A national housing agency is bringing concrete printing into its regional precast yards, to make house walls without formwork. It invites tenders for a jointed robot arm on its own stand, complete with nozzle and mortar line; the pump and control cabinet are bought separately.

1. Supply 400 machines a year. Price and performance weigh equally: we want a middle-priced machine.
2. Six axes. Carry 175 kg at the tool face, print head included, with the wrist centre 3.05 m from the swing axis.
3. With the nozzle upright, print from floor level to 2 m high, at 1.6 to 2.4 m from the swing axis. Swing at least 150° either way.
4. Print at up to 300 mm/s through an eight-hour shift, with the bead within 3 mm of its path.
5. Carry our mortar hose, 35 mm outside and 25 mm bore, at 17 bar, to a one-inch lever coupling. A fitter must be able to draw out a blocked hose without opening the arm.
6. Print heads are tendered separately, so the tool face must follow ISO 9409-1-160-6-M12.
7. Supply is three-phase 400 V through the cabinet, with a mean draw of about 3 kW.
8. The feet must stand within 1.3 m square on a reinforced slab 250 mm thick. Arm and stand together may weigh 2,200 kg.
9. Slurry and wash water reach everything. Keep the plugs of the floor cables at least 0.7 m above the floor.
10. At a stop the arm must hold its load, and each joint must have its own hand-operated release.
11. Yard fitters must be able to order the bearings and shaft seals by standard trade size.
12. The maker is a general machine shop with castings and welding. It can cut and harden gears but not grind their teeth, and it can't machine a whole stand once it is joined.

The designer's answer:

## Reach and load

Links of 1,135 mm and 1,605 mm (1,592.5 forward, 200 up) start from a shoulder 320 mm ahead of the swing axis. With the lower arm at its 85° limit, the wrist centre reaches 320 + 1,131 + 1,605 = 3,056 mm.

The shoulder stands 1,530 mm above the floor. At floor level the nozzle tip still reaches 2.73 m, because it hangs 280 mm ahead of the wrist centre and 370 mm below it.

I put the load's centre on the nozzle line: 175 × 9.81 × 0.28 = 480 N·m at the wrist. With the links' weight, and the load's centre at the tool face, I estimate 5,000 N·m at the elbow and 12,500 at the shoulder. On the nozzle line, 80 mm further out, the load adds up to 140 N·m to both.

## Choices that shape the arm

| Question | Chosen | Alternative | Why it loses |
|---|---|---|---|
| Shoulder load | Spring balancer | Drive alone | 12,500 / (236 × 0.8) = 66 N·m at a motor rated 32 |
| | | Counterweight at 0.6 m | 7,700 / (9.81 × 0.6) = 1,300 kg, which breaks the mass limit |
| Forearm roll | Motor beside a hollow tube, two spur stages | Solid reducer on the axis | The wrist's leads would have to wrap outside through ±300° |
| Mortar hose | Outside, through three rings | Inside the forearm | The wrist drives block its way out, and a blockage means opening the arm |
| Level seats on the stand | Turned pads, welded last on a flat jig | Facing the stand | The shop can't machine it |

## Balancing the shoulder

The balancer pulls an ear 250 mm from the shoulder. Its own pivot is 684 mm from the shoulder. With the arm upright, ear and pivot lie in line, so the pull has no lever. At 85° the lever is 684 × 250 × sin 85° / 707 = 241 mm.

Three nested springs give about 70 N/mm together. Their force rises from 12.8 to 32 kN over a 274 mm stroke: 32 kN × 0.241 m = 7,700 N·m. With the load's centre at the tool face, I estimate that at most 5,900 N·m is left for the drive in any pose. Each pivot bearing carries 16 kN against a static rating of 108.

## Torque at six joints

| Axis | Must hold, N·m | Motor × ratio × efficiency | Rated |
|---|---|---|---|
| Swing | acceleration only | 32 × 203 × 0.8 = 5,200 | 4,000, reducer limit |
| Shoulder | 5,900 to 6,040 | 32 × 236 × 0.8 = 6,040 | 6,000 |
| Elbow | 5,000 to 5,140 | 32 × 201 × 0.8 = 5,150 | 5,000 |
| Roll | about 500 with the wrist's own weight | 17 × 59.8 × 0.9 = 915 | 910 |
| Bend | about 500 with the wrist's own weight | 8.5 × 166 × 0.8 = 1,130 | 1,000, reducer limit |
| Turn | 1,717 N × load offset | 8.5 × 81 × 0.8 = 550 | 550, so up to 320 mm offset |

With the load on the nozzle line, the elbow passes its rating by up to 3% and the shoulder by 1%. The elbow does so with the forearm level, as it nearly is 2 m up and 1.6 m out. The motors can just give that torque, with nothing to spare, so this stays open: the links' weights must be worked out, and both joints given larger drives or lighter links. Bought cycloidal reducers drive every axis but roll. Their main bearings carry the links, helped at the bend axis by a ball bearing in the other cheek. The supplier must confirm their tilting capacity.

Printing at 300 mm/s turns the shoulder at up to 0.3 / (1.135 × 0.62) = 0.43 rad/s, or 960 rpm at the motor. It gives its 32 N·m continuously to about 1,800 rpm.

The lower arm is a hollow box, about 280 × 200 mm at mid-length with 10 mm walls. Even the full 12,500 N·m gives a nominal stress below 30 MPa at its cable window. With a notch factor of 3 that is 90 MPa, where even soft ductile iron yields at about 250.

## Gears without a grinder

Teeth are hobbed thin before hardening, which leaves 0.2 to 0.25 mm of backlash. Behind a 42:1 or 102:1 reducer that hardly matters. On the roll axis nothing follows the gears: 0.25/150 + 0.2/90/7.06 = 0.002 rad. At the nozzle's greatest distance from that axis, 464 mm, this makes 0.9 mm when the axis reverses. It comes with the open tube, and counts against the 3 mm allowed.

## Materials and processes at 400 a year

| Pieces | Material | Process and what it asks |
|---|---|---|
| Legs, rails, braces | S235 tube, 120.65 × 6.35 | Sawn and welded; one section throughout |
| Base, swing housing, frame, lower arm, elbow housing, balancer housing and cradle, forearm tube, extender, tilt body | Ductile iron | Sand cast, then machined; about 1.5° draft and 3 mm stock on most seats |
| Wrist fork, gear covers, cable cover, motor hood | Aluminium A356 | Sand cast; keeps the wrist light, where the lever is longest |
| Gears and layshaft | 16MnCr5 | Hobbed, case-hardened; bores and shaft seats ground |
| Trunnions, ear pin, balancer rod, stop pin, tool flange | 42CrMo4 | Turned; holes milled or drilled |
| Sleeves, journal, idler pins, spring plate | C45 | Turned |
| Balancer springs | Spring steel | Coiled, ends ground |
| Connector box, hose brackets | S235, zinc plated | Laser-cut; box folded |
| Nozzle, barrel, inlet pipe | Stainless 304 | Turned; pipe bent |
| Head plate | 6061-T6 | Milled |
| Hose rings | Acetal | Turned in halves |

Motors with brakes and resolvers, reducers, bearings, seals, plugs, couplings and the release pack's battery and charger are bought.

## Leads, hose and slurry

Power and signals enter through two different sockets behind the base. They rise with the hose through a 95 mm sleeve on the swing axis. A kerb and a cap keep slurry off the sleeve's seal. The wrist's four leads twist inside a smooth liner between two sealed cable entries. The hose slides through its rings and swings wide to the head.

## Building and servicing it

1. Weld the stand, with its pads last. Anchor it, and peel the shims on the pads until they lie within 0.1 mm.
2. Join base, swing housing, reducer and frame on the bench. Lower them onto the stand; a 480 mm hole in its top leaves access from below.
3. Add the lower arm, then the balancer. A split spacer holds its springs squeezed until the ear pin is in.
4. Add the elbow with its tube and gears, then the extender, leads and wrist.
5. Fill with oil; fit rings, head and hose.

To change a hose, the fitter unscrews its ferrule and draws the bare hose out.

## Answer to the tender

A release pack, described below the table, goes with every arm. It is not drawn in the model that follows, and no arm may be delivered without it.

| Need | Verdict |
|---|---|
| 1. 400 a year, middle price | Processes suit the volume; not costed, which must be done before release |
| 2. Six axes, 175 kg at 3.05 m | Reach met, 3,056 mm; load not shown: the elbow's estimated 5,000 N·m at the tool face equals its rating, and on the nozzle line the elbow can pass its rating by 3% and the shoulder by 1%. Larger drives or lighter links first, then a test |
| 3. Print space, swing | Met by geometry: tip to 2.73 m at floor level; the whole space takes the shoulder from −32° to 76° (limits −65° and 85°), the elbow to 59° (70°) and the bend to 99° (130°); swing ±170°. Hose clearance to be tested |
| 4. 300 mm/s; 3 mm | Speed met; a full shift at full load to be tested once the elbow's and shoulder's drives are settled. Accuracy to be tested: gear play takes about 1.1 mm, before reducer play and flexing, which must be calculated first |
| 5. Hose | 35 mm hose and 17 bar coupling fitted: met. Drawing a blocked hose out through the swing axis to be tested |
| 6. Tool face | 160 mm circle, six M12 threads and 100 mm recess: met. The 10 mm pin hole is to be checked against the standard |
| 7. 400 V, 3 kW mean | Voltage met; power estimated, to be tested |
| 8. Feet, slab, mass | Feet 1,150 mm square and anchors 170 mm deep: met. The anchors' pull is still to be worked out for the slab's concrete. Mass estimated at 1,760 kg; the castings may add a tenth, still inside the limit. To be weighed |
| 9. Plugs, washing | Lowest floor-cable plug about 0.85 m up: met. Sealing to be tested |
| 10. Holding, release | Brakes hold 50 × 236 = 11,800 N·m at the shoulder and 10,050 at the elbow, against 6,040 and 5,140; roll, bend and turn hold 1,500, 1,990 and 970 against 550 at most: met. Six release buttons, one for each joint, work from the cabinet: met. The release pack described below, needed in a power cut, is still to be drawn and tried |
| 11. Trade sizes | Met for separate bearings; the 180 × 225 × 15 seal and the balancer's 38.1 × 46 × 5 wiper are still to be confirmed as stock sizes, or their seats changed. Bearings and seals inside reducers and motors come only with the unit; the agency must be asked whether it allows that |
| 12. Shop limits | Met: no teeth to grind in the shop, no machining of the joined stand |

From the cabinet, the release needs 24 V and a key held there, so it takes a second person, and a backed-up supply if the mains fail. The cabinet is bought separately, so each arm comes with a release pack: a fused 24 V battery of 5 Ah, whose plug fits the arm's power socket and feeds only the release buttons. It hangs beside the cabinet on a charger that comes with it. With it one person can free somebody pinned by the arm even in a power cut, once the arm is propped or slung and also tied down, as a released joint drops under its load, and the balancer can throw the shoulder up when the load is light. He switches the cabinet off, draws the floor cable's power plug, which parts the motors from their drives, plugs the pack in and presses the joint's button. A brake takes up to 0.8 A, so the pack can hold one open for 5 / 0.8 = 6 hours.

One weak spot remains in the release: the pack is a battery that the yard must check and renew.

design.py (build123d, millimetres) builds the pieces and their assembly, and ends with product, the parts list, where each made piece names the folder of its shop programs. Its other words: bodies: what moves as one, the first standing still; joins: how the copies of a body hold; joints: a tree, each at 0 in the pose drawn; loops: pins that close a linkage; couples: gears, screws, belts and cables; springs: their two ends; cables: drawn only; order: each copy with the way it comes from, and how far; show: about six seconds of the product at work; stands: false if it is held, hung or bolted down; mounted: what a wall, door or bench holds; yearly: how many are made in a year; spec: the ratings, loads, sizes and flows of such a product; drives: what moves each axis; tools: tool points with their payload; unit: two parts of one bought reducer or screw. Part 1 of 5:

FILE: design.py
"""Concrete printing robot: a six-axis arm for 175 kg at 3.05 m on a welded pedestal, with tube nozzle and mortar hose."""
import math
from collections import defaultdict, namedtuple
from contextlib import contextmanager

from build123d import *


# Every link is drawn at its zero: x forward, y to the left, z up. A face is named by the way that it looks.
WAYS = {"+X": Vector(1, 0, 0), "-X": Vector(-1, 0, 0), "+Y": Vector(0, 1, 0), "-Y": Vector(0, -1, 0), "+Z": Vector(0, 0, 1), "-Z": Vector(0, 0, -1)}
PITCH = {3: 0.5, 4: 0.7, 5: 0.8, 6: 1, 8: 1.25, 10: 1.5, 12: 1.75, 16: 2, 17: 1, 20: 2.5, 23: 1, 24: 3, 36: 2, 40: 1.5, 130: 2}
CLEAR = {3: 3.4, 4: 4.5, 5: 5.5, 6: 6.6, 8: 9, 10: 11, 12: 13.5, 16: 17.5, 20: 22}
MIDDLE = [(0, 0)]

# A machined feature: the way its face looks, that face's level, its places on the face, diameter and depth.
# Kinds: "land" (faced flat, depth is the height cleared), "seat" (H7, with a lead-in), "spot" (flat bottom), "drill", "tap", "ream".
Cut = namedtuple("Cut", "kind out level at d depth")
Turned = namedtuple("Turned", "outside bore", defaults=[()])
Spring = namedtuple("Spring", "outer wire coils free hand")
Stop = namedtuple("Stop", "centre way radius top")
Gear = namedtuple("Gear", "module teeth low high")
Motor = namedtuple("Motor", "name sold side length cover flange spigot circle screw shaft reach key end_screw grams")
Plug = namedtuple("Plug", "name sold thread socket d high reach grams")
Reducer = namedtuple("Reducer", "name sold body rim length rim_from rim_to circle count screw carrier out_circle out_count out_screw hollow grams dowel", defaults=[None])


def polar(r, angle, centre=(0, 0)):
    return centre[0] + r * math.cos(math.radians(angle)), centre[1] + r * math.sin(math.radians(angle))


def ring(circle, count, first=0, centre=(0, 0)):
    return [polar(circle / 2, first + 360 * k / count, centre) for k in range(count)]


def grid(u, v, centre=(0, 0)):
    return [(centre[0] + a * u / 2, centre[1] + b * v / 2) for a, b in ((1, 1), (-1, 1), (-1, -1), (1, -1))]


def shifted(places, by):
    return [(u + by[0], v + by[1]) for u, v in places]


def swung(corners, way, centre=(0, 0)):
    """Corners that are given along and across a ray from a centre."""
    return [(*polar(across, way + 90, polar(along, way, centre)), *radius) for along, across, *radius in corners]


def bearing_of(a, b):
    return math.degrees(math.atan2(b[1] - a[1], b[0] - a[0]))


def centres(a, b):
    return a.module * (a.teeth + b.teeth) / 2


def steps(start, *runs, edge=0.5, way=1):
    """The corners (diameter, z) of a stepped shaft from its runs (diameter, end), with a chamfer on every outer corner but a relief's."""
    corners, reliefs = [], [k for k in range(1, len(runs) - 1) if runs[k - 1][0] > runs[k][0] < runs[k + 1][0] and way > 0]
    for k, (d, end) in enumerate(runs):
        before, after = (not 0 <= n < len(runs) or way * runs[n][0] < way * d - 2 * edge and n not in reliefs for n in (k - 1, k + 1))
        corners += [(d - 2 * way * edge, start), (d, start + edge)] if before else [(d, start)]
        corners += [(d, end - edge), (d - 2 * way * edge, end)] if after else [(d, end)]
        start = end
    return corners


def bores(start, *runs, edge=0.5):
    return steps(start, *runs, edge=edge, way=-1)


# ---------------------------------------------------------------- axes
SHOULDER = (320, 780)
ARM_LENGTH, ELBOW_RISE, FOREARM, HAND = 1135, 200, 1592.5, 200
POSE = (-104, -52, 64, -38, -70, 23)
RANGES = ((-170, 170), (-65, 85), (-180, 70), (-300, 300), (-130, 130), (-360, 360))  # the bare arm's; the controller keeps the head off the fork and the wrist off the pedestal

STOCK, DRAFT, LEAD_IN = 3, 1.5, 0.8  # machining stock and draft of the castings; chamfer at a seat's mouth
EDGE = 0.4  # cut edges that a hand meets are broken
DIAMOND_PLAY, DIAMOND_LAND = 0.04, 0.18  # of a diamond pin's head, the land as a share of its size: it takes up 0.11 either way toward the pilot or the round dowel
SLIP, RUN, TIGHT, SNUG = 0.05, 0.08, 0.04, 0.012  # a spigot's play, a bush's play, a press fit, a ball bearing's fit
BACKLASH = {1.25: 0.2, 2: 0.2, 2.5: 0.25}  # by module, as hobbed: 0.27 to 0.34 of radial room, of which hardening takes up to 0.2 on the largest wheel
SHRINK, END_PLAY = 0.09, 0.5  # a hub that goes on hot; how far a shaft ends short of the face that its end screw clamps
RUBBER, RUBBER_GAP, FOAM, FOAM_GAP = 1, 0.8, 3, 2  # flat gaskets, as cut and as squeezed
MARK = (5, 3)  # the drilled zero marks that face each other across axes 1, 4, 5 and 6; axes 2 and 3 are zeroed by a pin through two lugs

# ---------------------------------------------------------------- bought drives
MAIN_MOTOR = Motor("Main motor", "AC servo motor 400 V 6 kW 32 Nm, 40 Nm at standstill, 115 Nm peak, 4000 rpm at most, with resolver, thermistor and 24 V 50 Nm brake",
                   176, 305, 62, 20, 130, 200, 12, 32, 58, (10, 3), 10, 30000)
ROLL_MOTOR = Motor("Roll motor", "AC servo motor 400 V 3 kW 17 Nm, 3000 rpm at most, with a ground, crowned pinion and an end journal, resolver, thermistor and 24 V 25 Nm brake",
                   130, 280, 56, 14, 110, 145, 8, 34, 138, None, None, 14000)
WRIST_MOTOR = Motor("Wrist motor", "AC servo motor 400 V 2 kW 8.5 Nm, 4500 rpm at most, with resolver, thermistor and 24 V 12 Nm brake", 100, 225, 40, 14, 70, 95, 6, 19, 66, (6, 2.5), 6, 7500)
# Every motor has two round sockets of the servo series M40, M23 and M17. An angled plug: its thread, its socket's height, its nut, and how high and how far out its lead leaves it.
MAIN_PLUG = Plug("Power plug M40", "keyed angled servo plug M40, 3 poles and earth 630 V 70 A, 4 poles for brake and thermistor, IP67", 40, 28, 46, 68, 70, 480)
SMALL_PLUG = Plug("Power plug M23", "keyed angled servo plug M23, 3 poles and earth 630 V 30 A, 4 poles for brake and thermistor, IP67", 23, 20, 28, 48, 50, 150)
RESOLVER_PLUG = Plug("Resolver plug M17", "keyed angled signal plug M17, 8 poles 63 V 3.6 A, IP67", 17, 18, 22, 40, 42, 70)
SOCKET_FOOT, SOCKET_WALL, SOCKET_KEY = 3, 2, 2
MAIN_SOCKETS, ROLL_SOCKETS, WRIST_SOCKETS = [(8, 186), (-38, 216)], [(-4, 244), (28, 256)], [(-26, -13), (-12, 19)]  # power, resolver
SPIGOT, O_RING, GROOVE, GROOVE_DEPTH = 6, 2.5, 3.4, 2  # every O-ring is squeezed by a fifth
MOTOR_WALLS = {1: SPIGOT + 1, 2: 28, 3: 27, 4: 28}  # how deep each axis's motor pilot is bored
REDUCER_1 = Reducer("Swing reducer", "hollow cycloidal reducer size 400, 42:1, with centre gear", 370, 430, 144, 12, 52, 400, 14, 12, 320, 250, 12, 16, 138, 80000)
REDUCER_2 = Reducer("Shoulder reducer", "cycloidal reducer size 600, 236:1, with input gear", 315, 375, 142, 30, 65, 345, 16, 12, 270, 215, 12, 16, 50, 66000)
# Each ring of screws passes 1.3 times its axis's peak torque or more by friction (class 12.9, friction 0.15); a pin (size, place) clocks the link.
REDUCER_3 = Reducer("Elbow reducer", "cycloidal reducer size 500, 201:1, with input gear", 255, 310, 117, 20, 50, 283, 20, 10, 215, 170, 12, 16, 50, 42000, (10, polar(85, 15)))
REDUCER_5 = Reducer("Bend reducer", "cycloidal reducer size 100, 102:1, through-bolted, with input shaft", 156, 190, 70, 16, 32, 174, 12, 8, 130, 100, 12, 10, 32, 10000, (8, (30, 0)))
REDUCER_6 = Reducer("Turn reducer", "cycloidal reducer size 80, 81:1, with input gear", 156, 190, 64, 10, 26, 174, 12, 8, 130, 78, 10, 10, 32, 8500, (8, (54, 0)))
PILOT, CARRIER_PROUD, CARRIER_SPOT = 5, 8, 15  # a carrier stands 8 out of its case and enters its link by 5

# ---------------------------------------------------------------- pedestal
PEDESTAL, PEDESTAL_HEIGHT, TOP_PLATE = 960, 735, 25.4
TOP_HOLE = 480  # under the base: the cable sleeve and the carrier screws of axis 1 are reached through it
TUBE, TUBE_WALL, TUBE_CORNER = 120.65, 6.35, 12.7
LEG_AT, BAY = (PEDESTAL - TUBE) / 2, PEDESTAL - 2 * TUBE
FOOT_PLATE, FOOT_THICK, FOOT_AT = 270, 19.05, 440
LEG_TOP, LOW_RAIL, BRACE_SLOPE = PEDESTAL_HEIGHT - TOP_PLATE, 198, 15.9
ANCHORS = [(90, 90), (-70, 90), (90, -70)]
BASE_BOLTS, PAD_D, PAD_HEIGHT, SEAT_SHIM, GUIDE = grid(600, 600), 110, 12, 3, 45
PLATE_TAPS = Cut("tap", "+Z", TOP_PLATE, BASE_BOLTS, 24, 32)
# The pedestal is not cut after welding: its pads are turned to size and welded on last, bolted to a flat setting jig, and a shim on each is peeled until all four lie within 0.1.
SEAT_PAD = Turned(steps(0, (PAD_D, PAD_HEIGHT), edge=1), bores(0, (GUIDE, PAD_HEIGHT), edge=LEAD_IN))
GUIDE_SLEEVE = Turned(steps(0, (GUIDE - SLIP, 26), edge=1), bores(0, (30, 26)))

# ---------------------------------------------------------------- base and connector housing
BASE_SKIRT, BASE_FEET, FOOT_HEIGHT, DECK, DECK_THICK = 700, 756, 35, 128, 25
BASE_CONE = [(0, -40), (437, -40), (425, 58, 30), (324, DECK + STOCK, 8), (0, DECK + STOCK)]
BASE_POCKET = [(338, -92, 30), (600, -130), (600, 130), (338, 92, 30)]
TUNNEL_END, TUNNEL_WIDTH, TUNNEL_HEIGHT = -455, 290, 184
SWING_BOLTS = ring(576, 24, 7.5)
BASE_PADS = Cut("land", "-Z", 0, BASE_BOLTS, 114, STOCK)
BASE_GUIDE, GUIDE_TRAVEL = Cut("seat", "-Z", 0, BASE_BOLTS[:1], GUIDE, 15), 6
BASE_SLOT = BASE_GUIDE._replace(at=grid(GUIDE_TRAVEL, 0, BASE_BOLTS[1])[:2])  # one sleeve places the base; the other only turns it, in a slot that points at the first
BASE_NOTCH = (36, 40, 12, (0, 0))  # wash water runs out under each side
BASE_HOLES = Cut("spot", "+Z", FOOT_HEIGHT, BASE_BOLTS, 30, FOOT_HEIGHT + 0.5)
BASE_SPOTS = Cut("spot", "+Z", FOOT_HEIGHT, BASE_BOLTS, 52, 2)
BASE_DECK = Cut("land", "+Z", DECK, MIDDLE, 676, STOCK)
BASE_PILOT = Cut("seat", "+Z", DECK, MIDDLE, 440, DECK_THICK + 1)
BASE_TAPS = Cut("tap", "+Z", DECK, SWING_BOLTS, 16, DECK_THICK + 4)
BASE_JACKS = Cut("tap", "+Z", FOOT_HEIGHT, grid(700, 700), 8, FOOT_HEIGHT)  # jacking and earth screws
BOX_WIDTH, BOX_DEPTH, BOX_HEIGHT, BOX_LOW, BOX_LIP, BOX_SHEET = 510, 150, 172, 8, 24, 2.28
BOX_MID = (0, BOX_LOW + BOX_HEIGHT / 2)
BOX_WINDOW, BOX_SCREWS = (200, 130, 20), grid(BOX_WIDTH - 30, 110, BOX_MID)
TUNNEL_TAPS = Cut("tap", "-X", TUNNEL_END, grid(250, 120, BOX_MID), 6, 14)
EARTH_TAP = Cut("tap", "-X", TUNNEL_END, [(-125, BOX_MID[1])], 6, 14)
CLINCH = {4: (5.4, 7.9), 5: (6.4, 8.7)}  # self-clinching nuts: shank, body
BOX_NUTS = Cut("tap", "-X", -BOX_DEPTH, BOX_SCREWS, 5, 5)
SIGNAL_AT, SIGNAL_HOLE, SIGNAL_SCREWS = (-200, 140), 40, grid(46, 46)
POWER_AT, POWER_HOLE, POWER_SCREWS = (-70, 125), (112, 35, 3), grid(130, 32)  # an industrial connector of size 24 B
HOSE_INLET, HOSE, GROMMET_HOLE = (0, 52), 35, 46

# ---------------------------------------------------------------- swing housing
SWING_FLOOR, SWING_SEAT, SWING_RIM, POCKET_FLOOR = 112, 140, 268, 155
SWING_SECTION = [(52, SWING_FLOOR - 2), (223, SWING_FLOOR - 2), (224, DECK - STOCK), (321, DECK - STOCK), (314, 184, 8), (241, 194, 8),
                 (232, SWING_RIM, 3), (221, SWING_RIM, 3), (218, 190, 20), (209, 175, 20), (207, DECK, 6),
                 (172, DECK, 6), (170, SWING_SEAT + PILOT, 3), (52, SWING_SEAT + PILOT), (51, DECK - STOCK)]
SWING_POCKET = [(264, -24, 22), (330, -33), (330, 33), (264, 24, 22)]
SLEEVE_D, SLEEVE_LAND, SLEEVE_RING, SLEEVE_SCREWS, CARRIER_RING = 110, 105, 14, ring(134, 4, 45), 156
SWING_SPOTS = Cut("spot", "+Z", POCKET_FLOOR, SWING_BOLTS, 30, 2)
SWING_HOLES = Cut("drill", "+Z", POCKET_FLOOR - 2, SWING_BOLTS, CLEAR[16], 27)
SWING_PILOT = Cut("seat", "+Z", SWING_SEAT + PILOT, MIDDLE, REDUCER_1.carrier, PILOT)
SWING_RING_SEAT = Cut("spot", "+Z", SWING_SEAT, MIDDLE, CARRIER_RING + 2 * (O_RING - GROOVE_DEPTH), GROOVE_DEPTH)
SWING_OUT_SPOTS = Cut("spot", "-Z", SWING_FLOOR - 2, ring(REDUCER_1.out_circle, REDUCER_1.out_count), 30, 2)
SWING_OUT_HOLES = Cut("drill", "-Z", SWING_FLOOR, SWING_OUT_SPOTS.at, CLEAR[16], 30)
SWING_SLEEVE_LAND = Cut("land", "-Z", SWING_FLOOR, MIDDLE, 156, 2)
SWING_SLEEVE_SEAT = Cut("seat", "-Z", SWING_FLOOR, MIDDLE, SLEEVE_D, 34)
SWING_SLEEVE_TAPS = Cut("tap", "-Z", SWING_FLOOR, SLEEVE_SCREWS, 6, 14)
SWING_DRAINS = Cut("tap", "-Z", SWING_FLOOR - 2, ring(380, 4, 45), 8, 22)
SWING_OIL, SWING_OIL_WAY, SWING_OIL_DEPTH, SUMP_R = Cut("tap", "+X", 0, MIDDLE, 16, 18), -30, 172, 149  # the oil of axis 1 is drawn off here, from under the reducer
SWING_OIL_AT = Rot(0, 0, SWING_OIL_WAY) * Pos(315.5, 0, 168) * Rot(0, -15, 0)
SWING_OIL_BOSS, SWING_OIL_FACE, DRAIN_WASHER = (40, 32, 5, (304, 0)), (44, 66), (16.2, 20, 1.5)  # its boss is faced square to the port, for a sealing ring to DIN 7603 A
SWING_OIL_RIB = [(165, DECK - 2), (213, DECK - 2), (213, 157), (191, 150), (189, 144.5), (165, 144.5)]
SWING_SUMP = Cut("drill", "+Z", SWING_SEAT, [polar(SUMP_R, SWING_OIL_WAY)], 11, 20)
SUMP_RING = 16
SWING_SUMP_SEAT = Cut("spot", "+Z", SWING_SEAT, SWING_SUMP.at, SUMP_RING + 2 * (O_RING - GROOVE_DEPTH), GROOVE_DEPTH)
SWING_LUG = (72, 43, 8, (-268, 0))  # twice as strong as the stop pin, which bends in a crash and is renewed
SWING_MARK, MARK_1_AT = Cut("drill", "+X", 233.5, [(0, 258)], *MARK), Rot(0, 0, 120)
SLEEVE_TOP, SLEEVE_BORE, KERB, KERB_TOP = 402, 95.25, (112, 128), 388  # the kerb and the cap over it keep slurry off the sleeve's seal
CABLE_SLEEVE = Turned(steps(-8, (150, 0), (SLEEVE_D - SLIP, SLEEVE_RING - GROOVE / 2), (SLEEVE_D - 2 * GROOVE_DEPTH, SLEEVE_RING + GROOVE / 2), (SLEEVE_D - SLIP, 36), (SLEEVE_LAND, SLEEVE_TOP - SWING_FLOOR), edge=1),
                      bores(-8, (SLEEVE_BORE, SLEEVE_TOP - SWING_FLOOR), edge=1))
SLEEVE_CAP = Turned([(137, -28), (138, -27.5), (138, -6), (112, 6)], bores(-28, (KERB[1] + 4, -11), (SLEEVE_LAND - 0.1, 0), (96, 6)))
SLEEVE_HOLES = Cut("drill", "-Z", -8, SLEEVE_SCREWS, CLEAR[6], 9)

# ---------------------------------------------------------------- turning frame
FRAME_LOW, FRAME_SIDE, FRAME_RIM, FRAME_BOX, WELL_FLOOR, GEAR_ROOF = 272, -55, 102, 240, 367, 337
FRAME_FOOT = [(0, FRAME_LOW - 8), (252, FRAME_LOW - 8), (252, 338, 22), (212, 352), (212, WELL_FLOOR + 8), (0, WELL_FLOOR + 8)]
HUB_R, RECESS_R, SHELF = 208, 172, 682
FRAME_NECK = [((105, 375), 30), ((250, 395), 50), (SHOULDER, HUB_R)]
FRAME_LEFT = [(-116, 358, 25), (195, 352, 60), (334, 404, 30), (334, 575, 60), (298, SHELF + 7, 10), (-116, SHELF + 7, 22)]
FRAME_RIGHT = [(-70, 340, 12), (200, 340, 60), (286, 398, 40), (286, 478, 20), (125, 478, 40), (20, 412, 40), (-70, 388, 12)]
FRAME_WEB = [(150, 420, 20), (318, 430, 20), (400, 575, 20), (170, 575, 20)]
FRAME_HOLLOWS = [(-42, 60, [(40, 380, 10), (245, 380, 40), (322, 485, 20), (322, 578, 10), (212, 595, 100), (146, 670, 10), (112, 670, 10), (98, 470, 20), (40, 470, 10)]),
                 (54, 154, [(40, 372, 10), (195, 372, 40), (316, 418, 20), (316, 572, 40), (286, 672, 8), (40, 672, 10)]),
                 (120, 226, [(172, 374, 10), (195, 374, 20), (314, 420, 20), (314, 572, 40), (284, 670, 8), (72, 670, 10), (72, 562, 10), (172, 562, 10)]),
                 (-229, -30, [(56, 380, 10), (236, 380, 30), (272, 406, 20), (272, 463, 10), (130, 463, 30), (56, 414, 10)]),
                 (-42, 33, [(300, 480, 10), (328, 480, 10), (405, 592, 8), (300, 574, 10)]),
                 (-71, -17, [(-358, 305, 20), (-256, 305, 20), (-256, 411, 10), (-358, 411, 20)])]
FRAME_SHELF = [(290, 0), (478, 0), (468, FRAME_RIM - 4, 8), (305, FRAME_BOX - 12, 8), (290, FRAME_BOX - 12)]
FRAME_POCKET, FRAME_POCKET_FLOOR = [(338, 650, 8), (338, 505, 6), (462, 650, 6)], 52
PIVOT, BALANCER_Y, BRACKET = (-349, 638), -222, (-18, 40)  # the balancer swings between this bracket and a bolted cradle, which take 16 kN each at full lean
CRADLE_AT, CRADLE_BEAM, CRADLE_JOINT = (-305, 358), 140, -110
FRAME_BRACKET = [(-300, 335, 30), (-240, 335), (-262, 420), (-275, 715, 68), (-432, 715, 72), (-420, 570, 100)]
FRAME_TAIL = [(-274, 326, 10), (-150, 326), (-150, WELL_FLOOR + 8), (-274, WELL_FLOOR + 8, 6)]  # square under the flange of motor 1
FRAME_WELL = [(-278, -72, 25), (70, -72, 25), (70, 154, 20), (-278, 154, 20)]
FRAME_STAY = [(-296, 339, 20), (130, 346), (130, 470), (0, 478, 60), (-322, 515, 10), (-322, 392, 20)]  # this wall and the web on the left take the balancer's pull
FRAME_TIE, STAY_SIDE, TIE_SIDE = [(-100, 440), (-100, SHELF), (-254, SHELF, 14), (-254, 590, 20), (-300, 545, 14), (-300, 490, 14)], -90, 168
FRAME_SCUPPER = (60, 36, 10, (-160, WELL_FLOOR + 17))  # the well runs empty through it
CENTRE_GEAR, SWING_PINION = Gear(2.5, 116, -43, -22), Gear(2.5, 24, 0, 23)
MOTOR_1_WAY = 165
MOTOR_1 = polar(centres(CENTRE_GEAR, SWING_PINION), MOTOR_1_WAY)
CASE_1_TURN = MOTOR_1_WAY + 180 / REDUCER_1.count
STOP_PIN_AT, STOP_BOSS = (280, 0), 66
FRAME_LAND_1 = Cut("land", "-Z", FRAME_LOW, MIDDLE, 520, 8)
FRAME_PIN_LAND = Cut("land", "-Z", FRAME_LOW, [STOP_PIN_AT], 90, 8)
FRAME_PILOT_1 = Cut("seat", "-Z", FRAME_LOW, MIDDLE, REDUCER_1.body, 14)
FRAME_TAPS_1 = Cut("tap", "-Z", FRAME_LOW, ring(REDUCER_1.circle, REDUCER_1.count, CASE_1_TURN), 12, 24)
FRAME_PIN_SEAT = Cut("seat", "-Z", FRAME_LOW, [STOP_PIN_AT], 36, 52)
FRAME_PIN_SCREW = Cut("tap", "+X", STOP_PIN_AT[0] + STOP_BOSS / 2, [(0, 300)], 8, 19)
STOP_PIN = Turned(steps(-72, (50, 0), (FRAME_PIN_SEAT.d - SLIP, 50), edge=1))
FRAME_MOTOR_1 = Cut("land", "+Z", WELL_FLOOR - STOCK, [MOTOR_1], MAIN_MOTOR.side + 4, STOCK)
FRAME_SEAL = Cut("seat", "-Z", GEAR_ROOF, MIDDLE, 130, 14)
FRAME_MARK = Cut("drill", "+X", 252, [(0, 282)], *MARK)
FRAME_BLOCK_TAPS = Cut("tap", "+Z", WELL_FLOOR, [(-45, 112), (41, 112)], 8, 39)
FRAME_DRAINS = Cut("drill", "+Z", WELL_FLOOR, [(-262, -48), (-262, 132)], 8.5, 84)  # of the well
FRAME_LAND_2 = Cut("land", "-Y", FRAME_SIDE, [SHOULDER], 2 * HUB_R + 6, STOCK)
FRAME_PILOT_2 = Cut("seat", "-Y", FRAME_SIDE, [SHOULDER], REDUCER_2.body, 33)
FRAME_TAPS_2 = Cut("tap", "-Y", FRAME_SIDE, ring(REDUCER_2.circle, REDUCER_2.count, 0, SHOULDER), 12, 24)
FRAME_MOTOR_2 = Cut("land", "+Y", 65, [SHOULDER], MAIN_MOTOR.side + 4, STOCK)
FRAME_OIL_2 = [Cut("tap", "+Y", FRAME_MOTOR_2.level + 4, [polar(126, 82, SHOULDER)], 12, 36), Cut("tap", "+Y", FRAME_POCKET_FLOOR, [(360, 627)], 12, 19)]  # fill of axis 2
FRAME_SIGHT = FRAME_OIL_2[0]._replace(at=[polar(144, 38, SHOULDER)], d=8)  # the level plug of axis 2
PIVOT_BEARING = (50, 90, 28)  # a sealed spherical roller bearing on each side, C0 108 kN
PIVOT_LANDS = [Cut("land", out, level, [PIVOT], 128, STOCK) for out, level in (("-Y", BRACKET[0]), ("+Y", 2 * BALANCER_Y - BRACKET[0]))]  # of the frame and of the cradle
PIVOT_SEATS = [Cut("seat", land.out, land.level, [PIVOT], PIVOT_BEARING[1] - TIGHT, PIVOT_BEARING[2]) for land in PIVOT_LANDS]
PIVOT_RELIEFS = [seat._replace(kind="spot", d=78, depth=seat.depth + 4) for seat in PIVOT_SEATS]  # room for the inner ring, and for a puller's claws
FRAME_NIPPLE, FRAME_GREASE_WAY = Cut("tap", "-X", -425, [(BRACKET[0] + PIVOT_BEARING[2] / 2, PIVOT[1])], 6, 10), 34  # to the groove round the bearing
FRAME_CRADLE_TAPS = Cut("tap", "-Y", CRADLE_JOINT, grid(80, 80, CRADLE_AT) + ring(80, 4, 0, CRADLE_AT), 16, 29)
FRAME_CRADLE_DOWELS = Cut("ream", "-Y", CRADLE_JOINT, grid(116, 40, CRADLE_AT)[1::2], 10, 10)
ZERO_PIN_2, ZERO_PIN_3 = (80, 222), (-12, -188)  # from their axes
FRAME_ZERO = Cut("ream", "-Y", -12, shifted([ZERO_PIN_2], SHOULDER), 8, 32)
FRAME_LUG_TAPS = [Cut("tap", "+Y", 18, [(383, 1000)], 8, 34), Cut("tap", "+Y", BRACKET[1], [(-355, 545), (-336, 500)], 8, 20)]
BRACKET_HOLES = BRACKET[1] - BRACKET[0] + 2 * STOCK
BAY_AT, BAY_SIZE, COVER_SIZE, COVER_SHEET = (0, 538), (116, 250), (150, 284), 3.04
BUTTONS_AT, BUTTON_BAY, GUARD_SIZE, GUARD_SLOT, BUTTON_PITCH = (136, 482), (44, 132), (60, 172), (18, 104), 17
FRAME_COVER_TAPS = Cut("tap", "+Y", FRAME_BOX, grid(134, 260, BAY_AT) + grid(134, 0, BAY_AT)[:2], 5, 12)
FRAME_GUARD_TAPS = Cut("tap", "+Y", FRAME_BOX, grid(0, 152, BUTTONS_AT)[1:3], 5, 12)
FRAME_FACE_TAP = Cut("tap", "+Y", FRAME_BOX, [(165, 604)], 6, 9)
BAY_FLOOR, FRAME_FACE, FRAME_PAD = 166, (324, 350, 5, (37, 525)), (48, 76, 6, (282, 462))
FRAME_CABLE_WAYS = [Cut("spot", "+Y", BAY_FLOOR, [(15, 606)], 50, 18), Cut("spot", "+Y", BAY_FLOOR, [BUTTONS_AT], 30, 18)]
FRAME_OIL, FRAME_OIL_DEPTH = Cut("tap", "+Y", FRAME_BOX + 2.5, [(8, 298)], 12, 18), 64  # the oil of axis 1 is pumped in here, until it shows at the level plug
FRAME_LEVEL = Cut("tap", "-Y", -FRAME_BOX - 2.5, [(8, 321)], 12, 14)  # half way up the teeth
FRAME_BREATHER, BREATHER_WAY = Cut("tap", "+Z", WELL_FLOOR + 8, [(-95, -130)], 12, 18), 42  # through the gear room's roof
FRAME_COUPLING, COUPLING_WAY, FRAME_COUPLING_AT = Cut("tap", "+X", 0, MIDDLE, 12, 15), 27, Pos(309.8, 185, 636) * Rot(0, -17.5, DRAFT)  # the oil of axis 2 is changed here
FRAME_GALLERY, GALLERY_RIB = Cut("drill", "-Y", 38, [(287, 635)], 13, 150), (60, 70, 8, (302, 654))  # from that coupling to the hub
MAIN_BOARD, MAIN_BOARD_AT, MAIN_BOARD_HOLES = (96, 130), (0, 490), grid(84, 118)
BRAKE_BOARD, BRAKE_BOARD_HOLES, BRAKE_PLUG, BOARD, STANDOFF = (39, 120), grid(29, 68), 13, 1.6, 14
BOARD_PLUGS, PLUG_ROW = {"battery": -41, "resolver 1": -27, "arm": -4, "signal": 18, "resolver 2": 36}, 48
BAY_LEADS = {"motor 2": (12, (14, 606)), "signal": (10, (30, 606)), "resolver 1": (7, (4, 618)), "arm": (9, (8, 591))}  # each has a bore of its own in a grommet
COVER_LEADS, BUTTON_LEADS = {"motor 2": BAY_LEADS["motor 2"], "resolver 2": (7, (27, 606))}, {"brakes": (9, BUTTONS_AT)}
MEMBRANE, BUTTON_HIGH = (40, 126, 6), 9.5  # the buttons end 0.5 behind the membrane
GLAND_AT, GLAND_HOLE, BATTERY_AT, BATTERY_SCREWS = (20, 606), 32, (-34, 612), [(0, -38), (0, 38)]

# ---------------------------------------------------------------- lower arm
ARM_PARTING, ARM_INSIDE, ARM_WALL = -200, -184, 10
# z, rear x, front x, outer y, inner y
ARM_ROWS = [(0, -186, 194, -276, -168), (140, -148, 203, -346, -171), (285, -114, 203, -386, -181), (425, -97, 197, -394, -184), (570, -92, 191, -393, -184),
            (710, -95, 184, -388, -184), (850, -103, 175, -378, -184), (995, -118, 160, -350, -184), (ARM_LENGTH, -136, 136, -298, -184)]
ARM_SEAT_2 = FRAME_SIDE + REDUCER_2.rim_from - REDUCER_2.length
ELBOW_SIDE = -115
ARM_SEAT_3 = ELBOW_SIDE + REDUCER_3.rim_from - REDUCER_3.length
ARM_WEB, ARM_HUB_WAYS, ELBOW = 30, (130, 100), (0, ARM_LENGTH)
SHOULDER_HUB = [(0, ARM_SEAT_2 + PILOT), (192, ARM_SEAT_2 + PILOT, 6), (195, -61, 3), (205, -61, 3), (HUB_R, ARM_PARTING), (198, -284, 30), (0, -284)]
ELBOW_HUB = [(0, -163), (159, -163, 8), (160, ARM_PARTING), (154, -312, 30), (0, -312)]
EAR_R, EAR_FACE, EAR_BACK = 250, -200, -130
EAR = polar(EAR_R, bearing_of(SHOULDER, PIVOT))
ARM_OPENINGS, OPENING = [(22, 487), (12, 730)], (104, 56)
ARM_WINDOW, WINDOW_AT = (48, 72), (-258, 713)
ARM_BOSSES = [(105, 405), (105, 562), (-50, 405), (-50, 562)]
ARM_PILOT_2 = Cut("seat", "+Y", ARM_SEAT_2 + PILOT, MIDDLE, REDUCER_2.carrier, PILOT)
ARM_PILOT_3 = Cut("seat", "+Y", ARM_SEAT_3 + PILOT, [ELBOW], REDUCER_3.carrier, PILOT)
ARM_SPOTS_2 = Cut("spot", "-Y", ARM_SEAT_2 - ARM_WEB - 2, ring(REDUCER_2.out_circle, REDUCER_2.out_count), 30, 2)
ARM_SPOTS_3 = Cut("spot", "-Y", ARM_SEAT_3 - ARM_WEB - 2, ring(REDUCER_3.out_circle, REDUCER_3.out_count, 0, ELBOW), 30, 2)
ARM_HOLES_2 = Cut("drill", "+Y", ARM_SEAT_2, ARM_SPOTS_2.at, CLEAR[16], ARM_WEB + 3)
ARM_HOLES_3 = Cut("drill", "+Y", ARM_SEAT_3, ARM_SPOTS_3.at, CLEAR[16], ARM_WEB + 3)
ARM_EAR_LAND = Cut("land", "-Y", EAR_FACE, [EAR], 80, STOCK)
ARM_EAR_SEAT = Cut("seat", "-Y", EAR_FACE, [EAR], 36, 58)
ARM_EAR_HOLE = Cut("drill", "+Y", EAR_BACK, [EAR], CLEAR[10], 13)
ARM_DOWEL = Cut("ream", "+Y", ARM_SEAT_3, shifted([REDUCER_3.dowel[1]], ELBOW), REDUCER_3.dowel[0], 10)
ARM_BOSS_TAPS = Cut("tap", "+Y", ARM_INSIDE + 7, ARM_BOSSES[:2], 8, 24)
ARM_MARKS = [(Rot(0, 173, 0), Cut("drill", "+Z", 206.5, [(0, -132)], *MARK)), (Location(), Cut("drill", "+Y", -174.5, [(170, 195)], *MARK))]
TRUNK_D, TRUNK_Y, TRUNK_CLAMPS, CLAMP_BOSS = 28, -229, ARM_BOSSES[2:], 32  # the harness inside the arm
ARM_CLAMP_HOLES = Cut("drill", "+Y", ARM_BOSS_TAPS.level, TRUNK_CLAMPS, CLEAR[8], 22)
# Three threads round each hub hold the arm down while its seats are cut
ARM_HOLD_TAPS = [Cut("tap", "+Y", ARM_PILOT_2.level, ring(294, 3, 30), 8, 42), Cut("tap", "+Y", ARM_PILOT_3.level, ring(238, 4, 0, ELBOW)[:3], 8, 48)]
ARM_HOLD_HOLES = Cut("drill", "-Y", ELBOW_HUB[-1][1], ARM_HOLD_TAPS[1].at, CLEAR[8], 16)
# Axes 2 and 3 each have a cast lug on the arm with a damper on either flank, which a cast lug of the next link squeezes one degree past the range.
DAMPER, DAMPER_SCREWS, DAMPER_SOLE = (56, 36, 26), [(-15, 0), (15, 0)], 4
STOP_2, STOP_3 = Stop((0, 0), 70, 246, -16), Stop(ELBOW, -90, 188, -142)
LUG_LENGTH, LUG_WIDTH, LUG_FLANK, FLANK_CUTTER, OVERRUN = 62, 48, 38, 9.525, 1
STOP_REACH, LUG_PLINTH = LUG_WIDTH / 2 + DAMPER[2], [(180, -37), (286, -37, 12), (286, 37, 12), (180, 37)]
ARM_LUG_LANDS = [Cut("land", "+Y", stop.top, [polar(stop.radius, stop.way, stop.centre)], 100, STOCK) for stop in (STOP_2, STOP_3)]
ARM_ZEROS = [Cut("ream", "+Y", stop.top, shifted([pin], stop.centre), 8, 10) for stop, pin in ((STOP_2, ZERO_PIN_2), (STOP_3, ZERO_PIN_3))]
FRAME_STOPS, LUG_FOOT = [(STOP_2.way - RANGES[1][1] - OVERRUN, -1), (STOP_2.way - RANGES[1][0] + OVERRUN, 1)], (392, 560)  # where the arm's lug then points, and the side that strikes
HOUSING_STOPS = [(STOP_3.way + RANGES[2][1] + OVERRUN, 1), (STOP_3.way + RANGES[2][0] - OVERRUN, -1)]

# ---------------------------------------------------------------- balancer: x runs from its trunnion toward the arm's ear
CAN_R, CAN_WALL, CAN_BACK, CAN_FRONT, CAN_NOSE, CAN_RIM, CAN_PAD, CAP_THICK = 160, 11, -210, 333, 349, 364, 180, 9.53
CAN_FACE = CAN_FRONT + 36
CAN_SECTION = [(0, CAN_BACK - STOCK), (CAN_RIM / 2, CAN_BACK - STOCK), (CAN_RIM / 2, CAN_BACK + 22, 3), (CAN_R, CAN_BACK + 25, 6), (CAN_R, CAN_FRONT + 11, 20),
               (96, CAN_FACE - 4, 20), (0, CAN_FACE)]
OUTER_SPRING, MIDDLE_SPRING, INNER_SPRING = Spring(288, 23.812, 6.25, 730, "right"), Spring(228, 20.637, 7.75, 680, "left"), Spring(175, 15.875, 10.75, 700, "right")
NEST, SPRING_STEP, SPRING_PLAY = (OUTER_SPRING, MIDDLE_SPRING, INNER_SPRING), 10, 1.5  # each has a step of its own at both ends
CAN_RECESS = Cut("spot", "+X", CAN_FACE, MIDDLE, 78, CAN_FACE - CAN_NOSE)  # the eye dips into it with the arm upright
CAN_BUSH_SEAT = Cut("seat", "+X", CAN_NOSE, MIDDLE, 52, 41)
CAN_TAPS = Cut("tap", "-X", CAN_BACK, ring(336, 8, 22.5), 10, 18)
CAN_BORE = Cut("seat", "-X", CAN_BACK, MIDDLE, 300, 305)  # the spring plate's guide band runs in it
CAN_LANDS = [Cut("land", out, level, MIDDLE, 124, 5) for out, level in (("+Y", CAN_PAD), ("-Y", -CAN_PAD))]
CAN_PILOTS = [Cut("seat", land.out, land.level, MIDDLE, 50, 7) for land in CAN_LANDS]
CAN_PAD_TAPS = [Cut("tap", land.out, land.level, ring(84, 6), 10, 19) for land in CAN_LANDS]
CAN_VENTS = [Cut("drill", out, level, [(130, 0), (240, 0)], 6.8, 14) for out, level in (("+Y", CAN_R), ("-Y", -CAN_R))]
ROD_D, ROD_THREAD, WIPER = 38.1, 24, (46, 5)
PIVOT_SHOULDER, TRUNNION_SEAT = BRACKET[0] - BALANCER_Y - CAN_PAD - END_PLAY / 2, PIVOT_BEARING[0] - SNUG
TRUNNION = Turned(steps(-6, (CAN_PILOTS[0].d - SLIP, 0), (110, 20), (60, PIVOT_SHOULDER), (TRUNNION_SEAT, 52), edge=1))
TRUNNION_SPOTS = Cut("spot", "+Z", 20, CAN_PAD_TAPS[0].at, 18, 11)
TRUNNION_HOLES = Cut("drill", "+Z", 9, TRUNNION_SPOTS.at, CLEAR[10], 10)
# The cradle is a hollow beam under the can with a cheek at its end. Its screws lie inside the beam, and pass 1.5 times its twist and shear by friction
CRADLE_WALL, CRADLE_FOOT, CHEEK_Y, CHEEK, CHEEK_BOSS = 10, 25, PIVOT_LANDS[1].level - PIVOT_BEARING[2] / 2, 22, 122
CRADLE_CHEEK = [(-405, 258, 52), (-205, 258, 52), (-205, 440, 80), (-303, 704, 60), (-416, 704, 60)]  # it runs round the beam's open end as a collar
CRADLE_HOLES = Cut("drill", "+Y", CRADLE_JOINT, FRAME_CRADLE_TAPS.at, CLEAR[16], CRADLE_FOOT + 3)
CRADLE_SPOTS = Cut("spot", "-Y", CRADLE_JOINT - CRADLE_FOOT - 2, CRADLE_HOLES.at, 30, 2)
CRADLE_DOWELS = FRAME_CRADLE_DOWELS._replace(out="+Y", depth=11)
CRADLE_HOLD_TAPS = Cut("tap", "-Y", CHEEK_Y - CHEEK / 2, ring(176, 4, 0, CRADLE_AT), 8, CHEEK + 3)  # for the fixture plate
CRADLE_NIPPLE, CRADLE_GREASE_WAY = Cut("tap", "-X", -414.5, [(CHEEK_Y, PIVOT[1])], 6, 10), 24
ROD_LINER = (ROD_D + RUN, 42.07, 31.75)  # a wrapped, PTFE-lined bush of 1 1/2 inch, which runs dry
ROD_BUSH = Turned(steps(-40, (CAN_BUSH_SEAT.d + TIGHT, 0), (62, 3)), bores(-40, (ROD_LINER[1] - TIGHT, -7), (ROD_D + 1, 3 - WIPER[1]), (WIPER[0], 3)))
EYE_R, EYE_LENGTH, EYE_THICK, ROD_LENGTH = 39, 80, 40, 513
ROD = Turned(steps(-ROD_LENGTH - 32, (ROD_THREAD, -ROD_LENGTH - 6), (19.5, -ROD_LENGTH), (ROD_D, 0), (19.5, 6), (ROD_THREAD, 32), edge=2))
BAND_SEAT, BAND_THICK, BAND_WIDTH, BAND_AT = CAN_BORE.d - 3.2, 1.5, 9.5, -42.75  # a cylinder's guide tape, off the roll, with 0.2 of play in the bore
PISTON = Turned(steps(-46, (CAN_BORE.d - 1.2, BAND_AT - 0.1), (BAND_SEAT, BAND_AT + BAND_WIDTH + 0.1), (CAN_BORE.d - 1.2, -3 * SPRING_STEP),
                      *[(round(spring.outer - 2 * spring.wire - 2), (k - 2) * SPRING_STEP) for k, spring in enumerate(NEST)], edge=1))
PISTON_VENTS = Cut("drill", "+Z", 0, ring(96, 4), 20, 47)  # the air passes through the plate
PISTON_TAP = Cut("tap", "+Z", 0, MIDDLE, ROD_THREAD, 53)
EYE_BEARING, EYE_RINGS = (40, 62), (28, 22)  # a spherical plain bearing GE 40, and the widths of its inner and outer ring
EYE_SEAT = Cut("seat", "+Z", EYE_THICK, MIDDLE, EYE_BEARING[1] - 2 * SNUG, (EYE_THICK + EYE_RINGS[1]) / 2)
EYE_BORE = Cut("spot", "+Z", EYE_THICK, MIDDLE, 56, EYE_THICK + 1)
EYE_TAP = Cut("tap", "-X", -EYE_LENGTH, [(0, EYE_THICK / 2)], ROD_THREAD, 37)
EAR_GAP, EAR_PIN_SEATS = EAR_FACE - BALANCER_Y - EYE_RINGS[0] / 2, (ARM_EAR_SEAT.d + TIGHT, EYE_BEARING[0] - SNUG)
EAR_SPACER = Turned(steps(0, (48, EAR_GAP)), bores(0, (EYE_BEARING[0] + 0.1, EAR_GAP)))
EAR_PIN = Turned(steps(-55, *zip(EAR_PIN_SEATS, (END_PLAY, EAR_GAP + EYE_RINGS[0])), (48, 44), (60, 52), edge=1))
EAR_PIN_TAP, EAR_PIN_NIPPLE, EAR_GREASE_WAY = Cut("tap", "-Z", -55, MIDDLE, 10, 20), Cut("tap", "+Z", 52, MIDDLE, 6, 10), 33
EAR_PIN_OUTLET = Cut("drill", "+X", EAR_PIN_SEATS[1] / 2, [(0, 22)], 4, 20)

# ---------------------------------------------------------------- elbow housing and the gears of axis 4
ROLL, MOTOR_4 = (0, ELBOW_RISE), (258, 160)
BARREL_FRONT, CASE_FRONT, CASE_FLOOR, CASE_BACK, CASE_R, CASE_WALL = 240, -172, -205, -290, 178, 21
CASE_CORNERS, CASE_CORNER_R = [(303, 115), (306, ELBOW_RISE), (305, 232)], 62
BARREL = [(0, CASE_FLOOR), (170, CASE_FLOOR), (134, -115, 120), (127, 150, 20), (132, 165, 10), (131, BARREL_FRONT + 2), (0, BARREL_FRONT + 5)]
HUB_PLATE = [(-186, ELBOW_RISE), (-180, -70, 80), (-80, -166, 120), (80, -166, 120), (210, -70, 60), (216, ELBOW_RISE)]
GUSSET = [(-80, -150), (-60, -150), (70, 95), (70, 130), (-80, 130)]
CASE_RIB = [(CASE_FRONT - 8, 100), (-96, 100), (-96, 128), (CASE_FRONT - 8, 189)]
CASE_LEDGE, LEDGE_TOP = [(CASE_FRONT - 10, 100), (CASE_FRONT + 6, 100), (CASE_FRONT + 6, 332, 20), (CASE_FRONT - 10, 352)], 252  # across the front, over motor 4
# Flank stress before load factors, at rated and at peak torque: 810 and 1,260 MPa in the first stage, 780 and 1,220 in the second.
ROLL_PINION, LAY_WHEEL = Gear(1.25, 17, -122, -94), Gear(1.25, 144, 0, 26)
LAY_PINION, TUBE_WHEEL = Gear(2.5, 17, -271, -207), Gear(2.5, 120, -19, 41)
LAY_BEARING, PINION_BEARING = (25, 52, 15), (17, 25, 16)  # two NJ 205, C0 27 kN, for 10.5 kN at peak torque; an NK 17/16 carries the end of the motor's pinion
LAY_RACEWAY = (31.5, 35, 3)  # the inner ring's track, and its one rib, which lies toward the gears
LAY_SPAN = (centres(LAY_PINION, TUBE_WHEEL), math.dist(ROLL, MOTOR_4), centres(ROLL_PINION, LAY_WHEEL))
LAY = polar(LAY_SPAN[0], bearing_of(ROLL, MOTOR_4) + math.degrees(math.acos((LAY_SPAN[0] ** 2 + LAY_SPAN[1] ** 2 - LAY_SPAN[2] ** 2) / (2 * LAY_SPAN[0] * LAY_SPAN[1]))), ROLL)
FRONT_BEARING, REAR_BEARING, FRONT_BEARING_AT, REAR_BEARING_AT = (160, 220, 38), (140, 190, 32), 172, -190
HOUSING_LAND_3 = Cut("land", "-Y", ELBOW_SIDE, MIDDLE, 322, 14)
HOUSING_PILOT_3 = Cut("seat", "-Y", ELBOW_SIDE, MIDDLE, REDUCER_3.body, 21)
HOUSING_TAPS_3 = Cut("tap", "-Y", ELBOW_SIDE, ring(REDUCER_3.circle, REDUCER_3.count), 10, 18)
HOUSING_MOTOR_3 = Cut("land", "+Y", -68, MIDDLE, MAIN_MOTOR.side + 4, 4)
HOUSING_LUG = [(160, STOP_REACH, 4), (206, STOP_REACH, 4), (188, STOP_REACH + 46, 8), (146, STOP_REACH + 46, 8)]
LUG_SWEEP = [(150, -133), (226, -139, 5), (230, -190), (150, -190)]  # the gear case is relieved where the arm's lug swings by
HOUSING_ZERO = Cut("ream", "-Y", -99, [ZERO_PIN_3], 8, 24)
HOUSING_MARK = Cut("drill", "+Z", ELBOW_RISE + 131.5, [(BARREL_FRONT - 8, 0)], *MARK)
HOUSING_CLIP_LAND = Cut("land", "-Y", -134, [(150, ELBOW_RISE)], 76, 4)
HOUSING_CLIP_TAPS = Cut("tap", "-Y", HOUSING_CLIP_LAND.level, grid(32, 0, HOUSING_CLIP_LAND.at[0])[:2], 8, 14)
HOUSING_LIFT_TAPS = Cut("tap", "-Y", -121, [(-170, -20), (182, -48)], 8, 20)
HOUSING_DRAIN, HUB_PLATE_HOLES = Cut("tap", "+Y", -69, [polar(116, 258.75)], 12, 20), 58  # the oil of axis 3 is pumped in and drawn off here
HOUSING_LEVEL = Cut("tap", "+Y", HOUSING_MOTOR_3.level + HOUSING_MOTOR_3.depth, [polar(108, 11.25)], 12, 25)  # its vent, and its level with the forearm level
HOUSING_OIL_ROOMS = Cut("spot", "-Y", ELBOW_SIDE + HOUSING_PILOT_3.depth, [polar(91, way) for way in (5, 90, 180, 264)], 68, 10)  # between the motor's screws
HOUSING_DRAIN_SPOT = Cut("spot", "+Y", HOUSING_DRAIN.level + 2, HOUSING_DRAIN.at, 22, 2)
ELBOW_RING, HANGER_RISE = (-232, 38), 108
HOUSING_RING_LAND = Cut("land", "+Y", 384, [(ELBOW_RING[0], ELBOW_RING[1] + HANGER_RISE + 12)], 140, 5)
HOUSING_RING_TAPS = Cut("tap", "+Y", 384, [(ELBOW_RING[0], ELBOW_RING[1] + HANGER_RISE + z) for z in (-16, 16)], 8, 14)
HOUSING_NOSE = Cut("land", "+X", BARREL_FRONT, [ROLL], 272, 5)
HOUSING_SEAL = Cut("seat", "+X", BARREL_FRONT, [ROLL], 225, 17)
HOUSING_FRONT_SEAT = Cut("seat", "+X", BARREL_FRONT - 17, [ROLL], FRONT_BEARING[1] - TIGHT, BARREL_FRONT - 17 - FRONT_BEARING_AT)
HOUSING_MOTOR_4 = Cut("land", "+X", -178, [MOTOR_4], ROLL_MOTOR.side + 4, 12)
HOUSING_REAR_SEAT = Cut("seat", "-X", CASE_FLOOR, [ROLL], REAR_BEARING[1] - TIGHT, REAR_BEARING_AT + REAR_BEARING[2] - CASE_FLOOR)

HOUSING_LAY_SEAT = Cut("seat", "-X", CASE_FLOOR, [LAY], LAY_BEARING[1] + SNUG, LAY_BEARING[2])
HOUSING_LAY_RELIEF = Cut("spot", "-X", CASE_FLOOR + HOUSING_LAY_SEAT.depth, [LAY], 44, 2)
CASE_SCREWS = [polar(CASE_R - 11, way, ROLL) for way in (80, 118, 156, 194, 232, 270)] + [(150, 47), (310, 65), (355, 165), (345, 264), (240, 306), (135, 336)]
CASE_DOWELS = [polar(CASE_R - 11, 175, ROLL), (356, 215)]
HOUSING_COVER_TAPS = Cut("tap", "-X", CASE_BACK, CASE_SCREWS, 6, 16)
HOUSING_DOWELS = Cut("ream", "-X", CASE_BACK, CASE_DOWELS, 8, 10)
HOUSING_OIL = Cut("tap", "+X", CASE_FRONT, [(170, 290), (160, 90)], 8, 36)
# Threads for the user's equipment along the gear case's top and outer side, each closed by a screw plug, and a mark on the barrel
CASE_TAPS = [(Pos(0, 0, ELBOW_RISE) * Rot(-16.2, 0, 0), Cut("tap", "+Z", CASE_R, [(CASE_BACK + 10, 38 + 96 * k) for k in range(3)], 8, 10)),
             (Location(), Cut("tap", "+Y", 367, [(CASE_BACK + 14, 232)], 8, 10))]
BARREL_MARK, BARREL_MARK_AT = Cut("drill", "+Z", 129.5, [(58, 0)], *MARK), Pos(0, 0, ELBOW_RISE) * Rot(-70, 0, 0)
WHEEL_AT, LAY_WHEEL_AT, LAY_HUB_END, WHEEL_SEAT, LAY_SEAT = -250, -299, -301, 135, 30
GEAR_COVER, COVER_SKIN, COVER_PAD = 24, 10, 36
COVER_BOSSES = [(ROLL, 90), (MOTOR_4, 30), (LAY, 44)]  # one pad on the outside joins them
COVER_BEARINGS_AT = LAY_HUB_END - CASE_BACK + RUBBER_GAP
GEAR_COVER_LANDS = [Cut("land", "+X", COVER_BEARINGS_AT, [at], d, STOCK) for at, d in ((LAY, 84), (MOTOR_4, 54))]
GEAR_COVER_PINION_SEAT = Cut("seat", "+X", COVER_BEARINGS_AT, [MOTOR_4], PINION_BEARING[1] - 2 * SNUG, PINION_BEARING[2])
GEAR_COVER_SEAL = Cut("seat", "+X", 0, [ROLL], 125, 13)
GEAR_COVER_LAY_SEAT = Cut("seat", "+X", COVER_BEARINGS_AT, [LAY], LAY_BEARING[1] + SNUG, LAY_BEARING[2] + 0.4)  # the outer ring slides, with end play
GEAR_COVER_LAY_RELIEF = Cut("spot", "+X", COVER_BEARINGS_AT - GEAR_COVER_LAY_SEAT.depth, [LAY], HOUSING_LAY_RELIEF.d, 2)
GEAR_COVER_HOLES = Cut("drill", "+X", 0, CASE_SCREWS, CLEAR[6], 19)
GEAR_COVER_SPOTS = Cut("spot", "-X", -GEAR_COVER, CASE_SCREWS, 12, 7)
# The dowel beside the gears places the cover. The far one only turns it, in a slot that also lets the aluminium grow on the iron
GEAR_COVER_DOWEL, DOWEL_TRAVEL = Cut("ream", "+X", 0, CASE_DOWELS[1:], 8, 11), 2
GEAR_COVER_SLOT = GEAR_COVER_DOWEL._replace(at=ring(DOWEL_TRAVEL, 2, bearing_of(*CASE_DOWELS), CASE_DOWELS[0]))
GEAR_COVER_OIL = Cut("tap", "-X", -GEAR_COVER, ring(220, 2, 90, ROLL), 8, 14)
GEAR_COVER_CAP_LAND = Cut("land", "-X", -COVER_PAD, [ROLL], 170, STOCK)
GEAR_COVER_CAP_TAPS = Cut("tap", "-X", -COVER_PAD, ring(148, 4, 45, ROLL), 6, 14)
TUBE_KEY_AT, LAY_KEY_AT, TUBE_SHIM = WHEEL_AT + 30, LAY_WHEEL_AT + 12, 2
HUB_END = REAR_BEARING_AT - TUBE_SHIM  # the wheel is shrunk on against this shoulder, and holds 4,500 N m without its key; the shim is ground to the bearings' preload
LAYSHAFT = Turned(steps(LAY_HUB_END - LAY_BEARING[2], (LAY_BEARING[0] + SNUG, LAY_HUB_END), (LAY_SEAT + TIGHT, LAY_WHEEL_AT + LAY_WHEEL.high), (35.5, LAY_PINION.low), (47.5, LAY_PINION.high),
                        (34, CASE_FLOOR), (LAY_BEARING[0] + SNUG, HOUSING_LAY_RELIEF.level)))
LAY_KEY, TUBE_KEY = (8, 7, 22), (20, 12, 50)  # DIN 6885 A: width, height, length
LAY_WHEEL_BLANK = Turned(steps(LAY_HUB_END - LAY_WHEEL_AT, (40, 0), (182.5, LAY_WHEEL.high), edge=0), bores(LAY_HUB_END - LAY_WHEEL_AT, (LAY_SEAT, LAY_WHEEL.high)))
TUBE_WHEEL_BLANK = Turned(steps(TUBE_WHEEL.low, (305, TUBE_WHEEL.high), (158, HUB_END - WHEEL_AT), edge=0), bores(TUBE_WHEEL.low, (260, 0), (WHEEL_SEAT, HUB_END - WHEEL_AT)))  # the locknut lies in its recess
WHEEL_PULLER_TAPS = Cut("tap", "-Z", 0, ring(200, 4, 45), 12, 24)  # a bridge on the tube's end draws the wheel off by these, with 17 kN on each

# ---------------------------------------------------------------- forearm
TUBE_BACK, TUBE_END, EXTENDER, COLLAR, COLLAR_D, COLLAR_PILOT = -332, 650, 450, 40, 238, 170
FOREARM_BOLTS, FOREARM_DOWEL = ring(210, 12, 15), [polar(105, 90)]
LOCKNUT_THREAD, LOCKNUT_WIDTH, LOCKNUT_FROM = 130, 28, -280
TUBE_LANDS = (100, REAR_BEARING[0] + TIGHT / 2, FRONT_BEARING[0] + TIGHT, 180, WHEEL_SEAT + SHRINK)  # ground for the seals, the bearings and the wheel
TUBE_PROFILE = steps(TUBE_BACK, (TUBE_LANDS[0], LOCKNUT_FROM), (LOCKNUT_THREAD, WHEEL_AT - 2), (126, WHEEL_AT + 2), (TUBE_LANDS[4], HUB_END), (TUBE_LANDS[1], -150), (144, FRONT_BEARING_AT),
                     (TUBE_LANDS[2], FRONT_BEARING_AT + FRONT_BEARING[2]), (TUBE_LANDS[3], BARREL_FRONT + 3), edge=1)[:-2] + [(TUBE_LANDS[3], 243), (218, 243), (220, 244), (182, 570)]
COLLAR_PROFILE = [(182, TUBE_END - COLLAR - 18), (190, TUBE_END - COLLAR - 6), (190, TUBE_END - COLLAR), (COLLAR_D - 10, TUBE_END - COLLAR), (COLLAR_D, TUBE_END - COLLAR + 7), (COLLAR_D, TUBE_END)]
TUBE_CORE = [(38, TUBE_BACK - 60), (38, LOCKNUT_FROM + 1), (51, WHEEL_AT), (51, -170), (60, -140), (60, 160), (68, 235), (97, 290), (80, 570), (80, TUBE_END + 60)]
TUBE_PILOT = Cut("seat", "+Z", TUBE_END, MIDDLE, COLLAR_PILOT, 6)
TUBE_TAPS = Cut("tap", "+Z", TUBE_END, FOREARM_BOLTS, 10, COLLAR + 3)
TUBE_DOWEL = Cut("ream", "+Z", TUBE_END, FOREARM_DOWEL, 8, COLLAR + 1)
TUBE_MARK = Cut("drill", "+Y", 110, [(0, BARREL_FRONT + 12)], *MARK)
TUBE_DOT, TUBE_DOT_AT = Cut("drill", "+Y", 96, [(0, 482)], *MARK), Rot(0, 0, 21)
EXTENDER_D, EXTENDER_BORE, EXTENDER_MOUTH = 178, 162, 160
EXTENDER_HOLES = [Cut("drill", out, level, FOREARM_BOLTS, CLEAR[10], COLLAR + 1) for out, level in (("-Z", 0), ("+Z", EXTENDER))]
EXTENDER_DOWELS = [Cut("ream", out, level, FOREARM_DOWEL, 8, COLLAR + 1) for out, level in (("-Z", 0), ("+Z", EXTENDER))]
# The wrist's four leads are gripped and sealed by a cable entry at each end of the forearm, and twist over the 1.5 m between them in a smooth liner
ENTRY, ENTRY_HOLE, ENTRY_WALL, ENTRY_SCREWS = (74, 58, 17), 50, 14, grid(61, 32)  # the plugs pass the hole
WRIST_LEADS = dict(zip(("resolver 5", "motor 6", "resolver 6", "motor 5"), zip((7, 10, 7, 10), grid(21, 21))))
LINER_D, LINER_BORE, LINER_BACK, CAP_HIGH, CAP_FLANGE, CAP_RING = 73.025, 66.675, TUBE_BACK - 4, 36, 8, 130
TUBE_CAP = Turned(steps(0, (164, CAP_FLANGE), (134, CAP_HIGH), edge=1.5),
                  bores(0, (CAP_RING + 2 * (O_RING - GROOVE_DEPTH), GROOVE_DEPTH), (120, CAP_HIGH - ENTRY_WALL), (ENTRY_HOLE, CAP_HIGH)))
TUBE_CAP_HOLES = Cut("drill", "-Z", 0, shifted(GEAR_COVER_CAP_TAPS.at, (0, -ELBOW_RISE)), CLEAR[6], CAP_FLANGE + 1)
TUBE_CAP_TAPS, BULKHEAD_TAPS = (Cut("tap", "+Z", face, ENTRY_SCREWS, 5, 10) for face in (CAP_HIGH, ENTRY_WALL))
EXTENDER_SEAT, EXTENDER_LEDGE = Cut("seat", "+Z", EXTENDER + PILOT, MIDDLE, 150, ENTRY_WALL), 144
BULKHEAD_AT = TUBE_END + EXTENDER_SEAT.level - EXTENDER_SEAT.depth
BULKHEAD = Turned(steps(-25, (84, 0), (EXTENDER_SEAT.d + 2 * TIGHT, ENTRY_WALL), edge=1), bores(-25, (LINER_D - 2 * TIGHT, 0), (ENTRY_HOLE, ENTRY_WALL), edge=1))

# ---------------------------------------------------------------- wrist, from its centre
FORK_BACK = TUBE_END + EXTENDER - FOREARM
FORK_RIGHT, FORK_LEFT, FORK_GAP, FORK_THROAT, FORK_R, FORK_REAR_R, FORK_RIM = -170, 172, 220, -268, 116, 88, 16
GEAR_FLOOR, CABLE_FLOOR, GEARS_AT = -137, 127, -170
BEND_PINION, BEND_IDLER, BEND_WHEEL = Gear(2, 32, 0, 20), Gear(2, 70, 0, 20), Gear(2, 52, 0, 20)
IDLERS = [(-centres(BEND_WHEEL, BEND_IDLER) - k * centres(BEND_IDLER, BEND_IDLER), 0) for k in range(2)]
MOTOR_5 = (IDLERS[1][0] - centres(BEND_IDLER, BEND_PINION), 0)
FORK_NECK = [(0, FORK_BACK - 5), (COLLAR_D / 2, FORK_BACK - 2), (COLLAR_D / 2, FORK_BACK + 30, 12), (104, FORK_BACK + 44, 20), (90, -290), (0, -290)]
FORK_SCREWS = ([polar(FORK_R - 8.5, way) for way in (-35, 35)] + [(x, side * (FORK_R - 8.5 + x * (FORK_REAR_R - FORK_R) / MOTOR_5[0])) for x in (-70, -277) for side in (1, -1)]
               + [polar(FORK_REAR_R - 8.5, way, MOTOR_5) for way in (145, 215)])
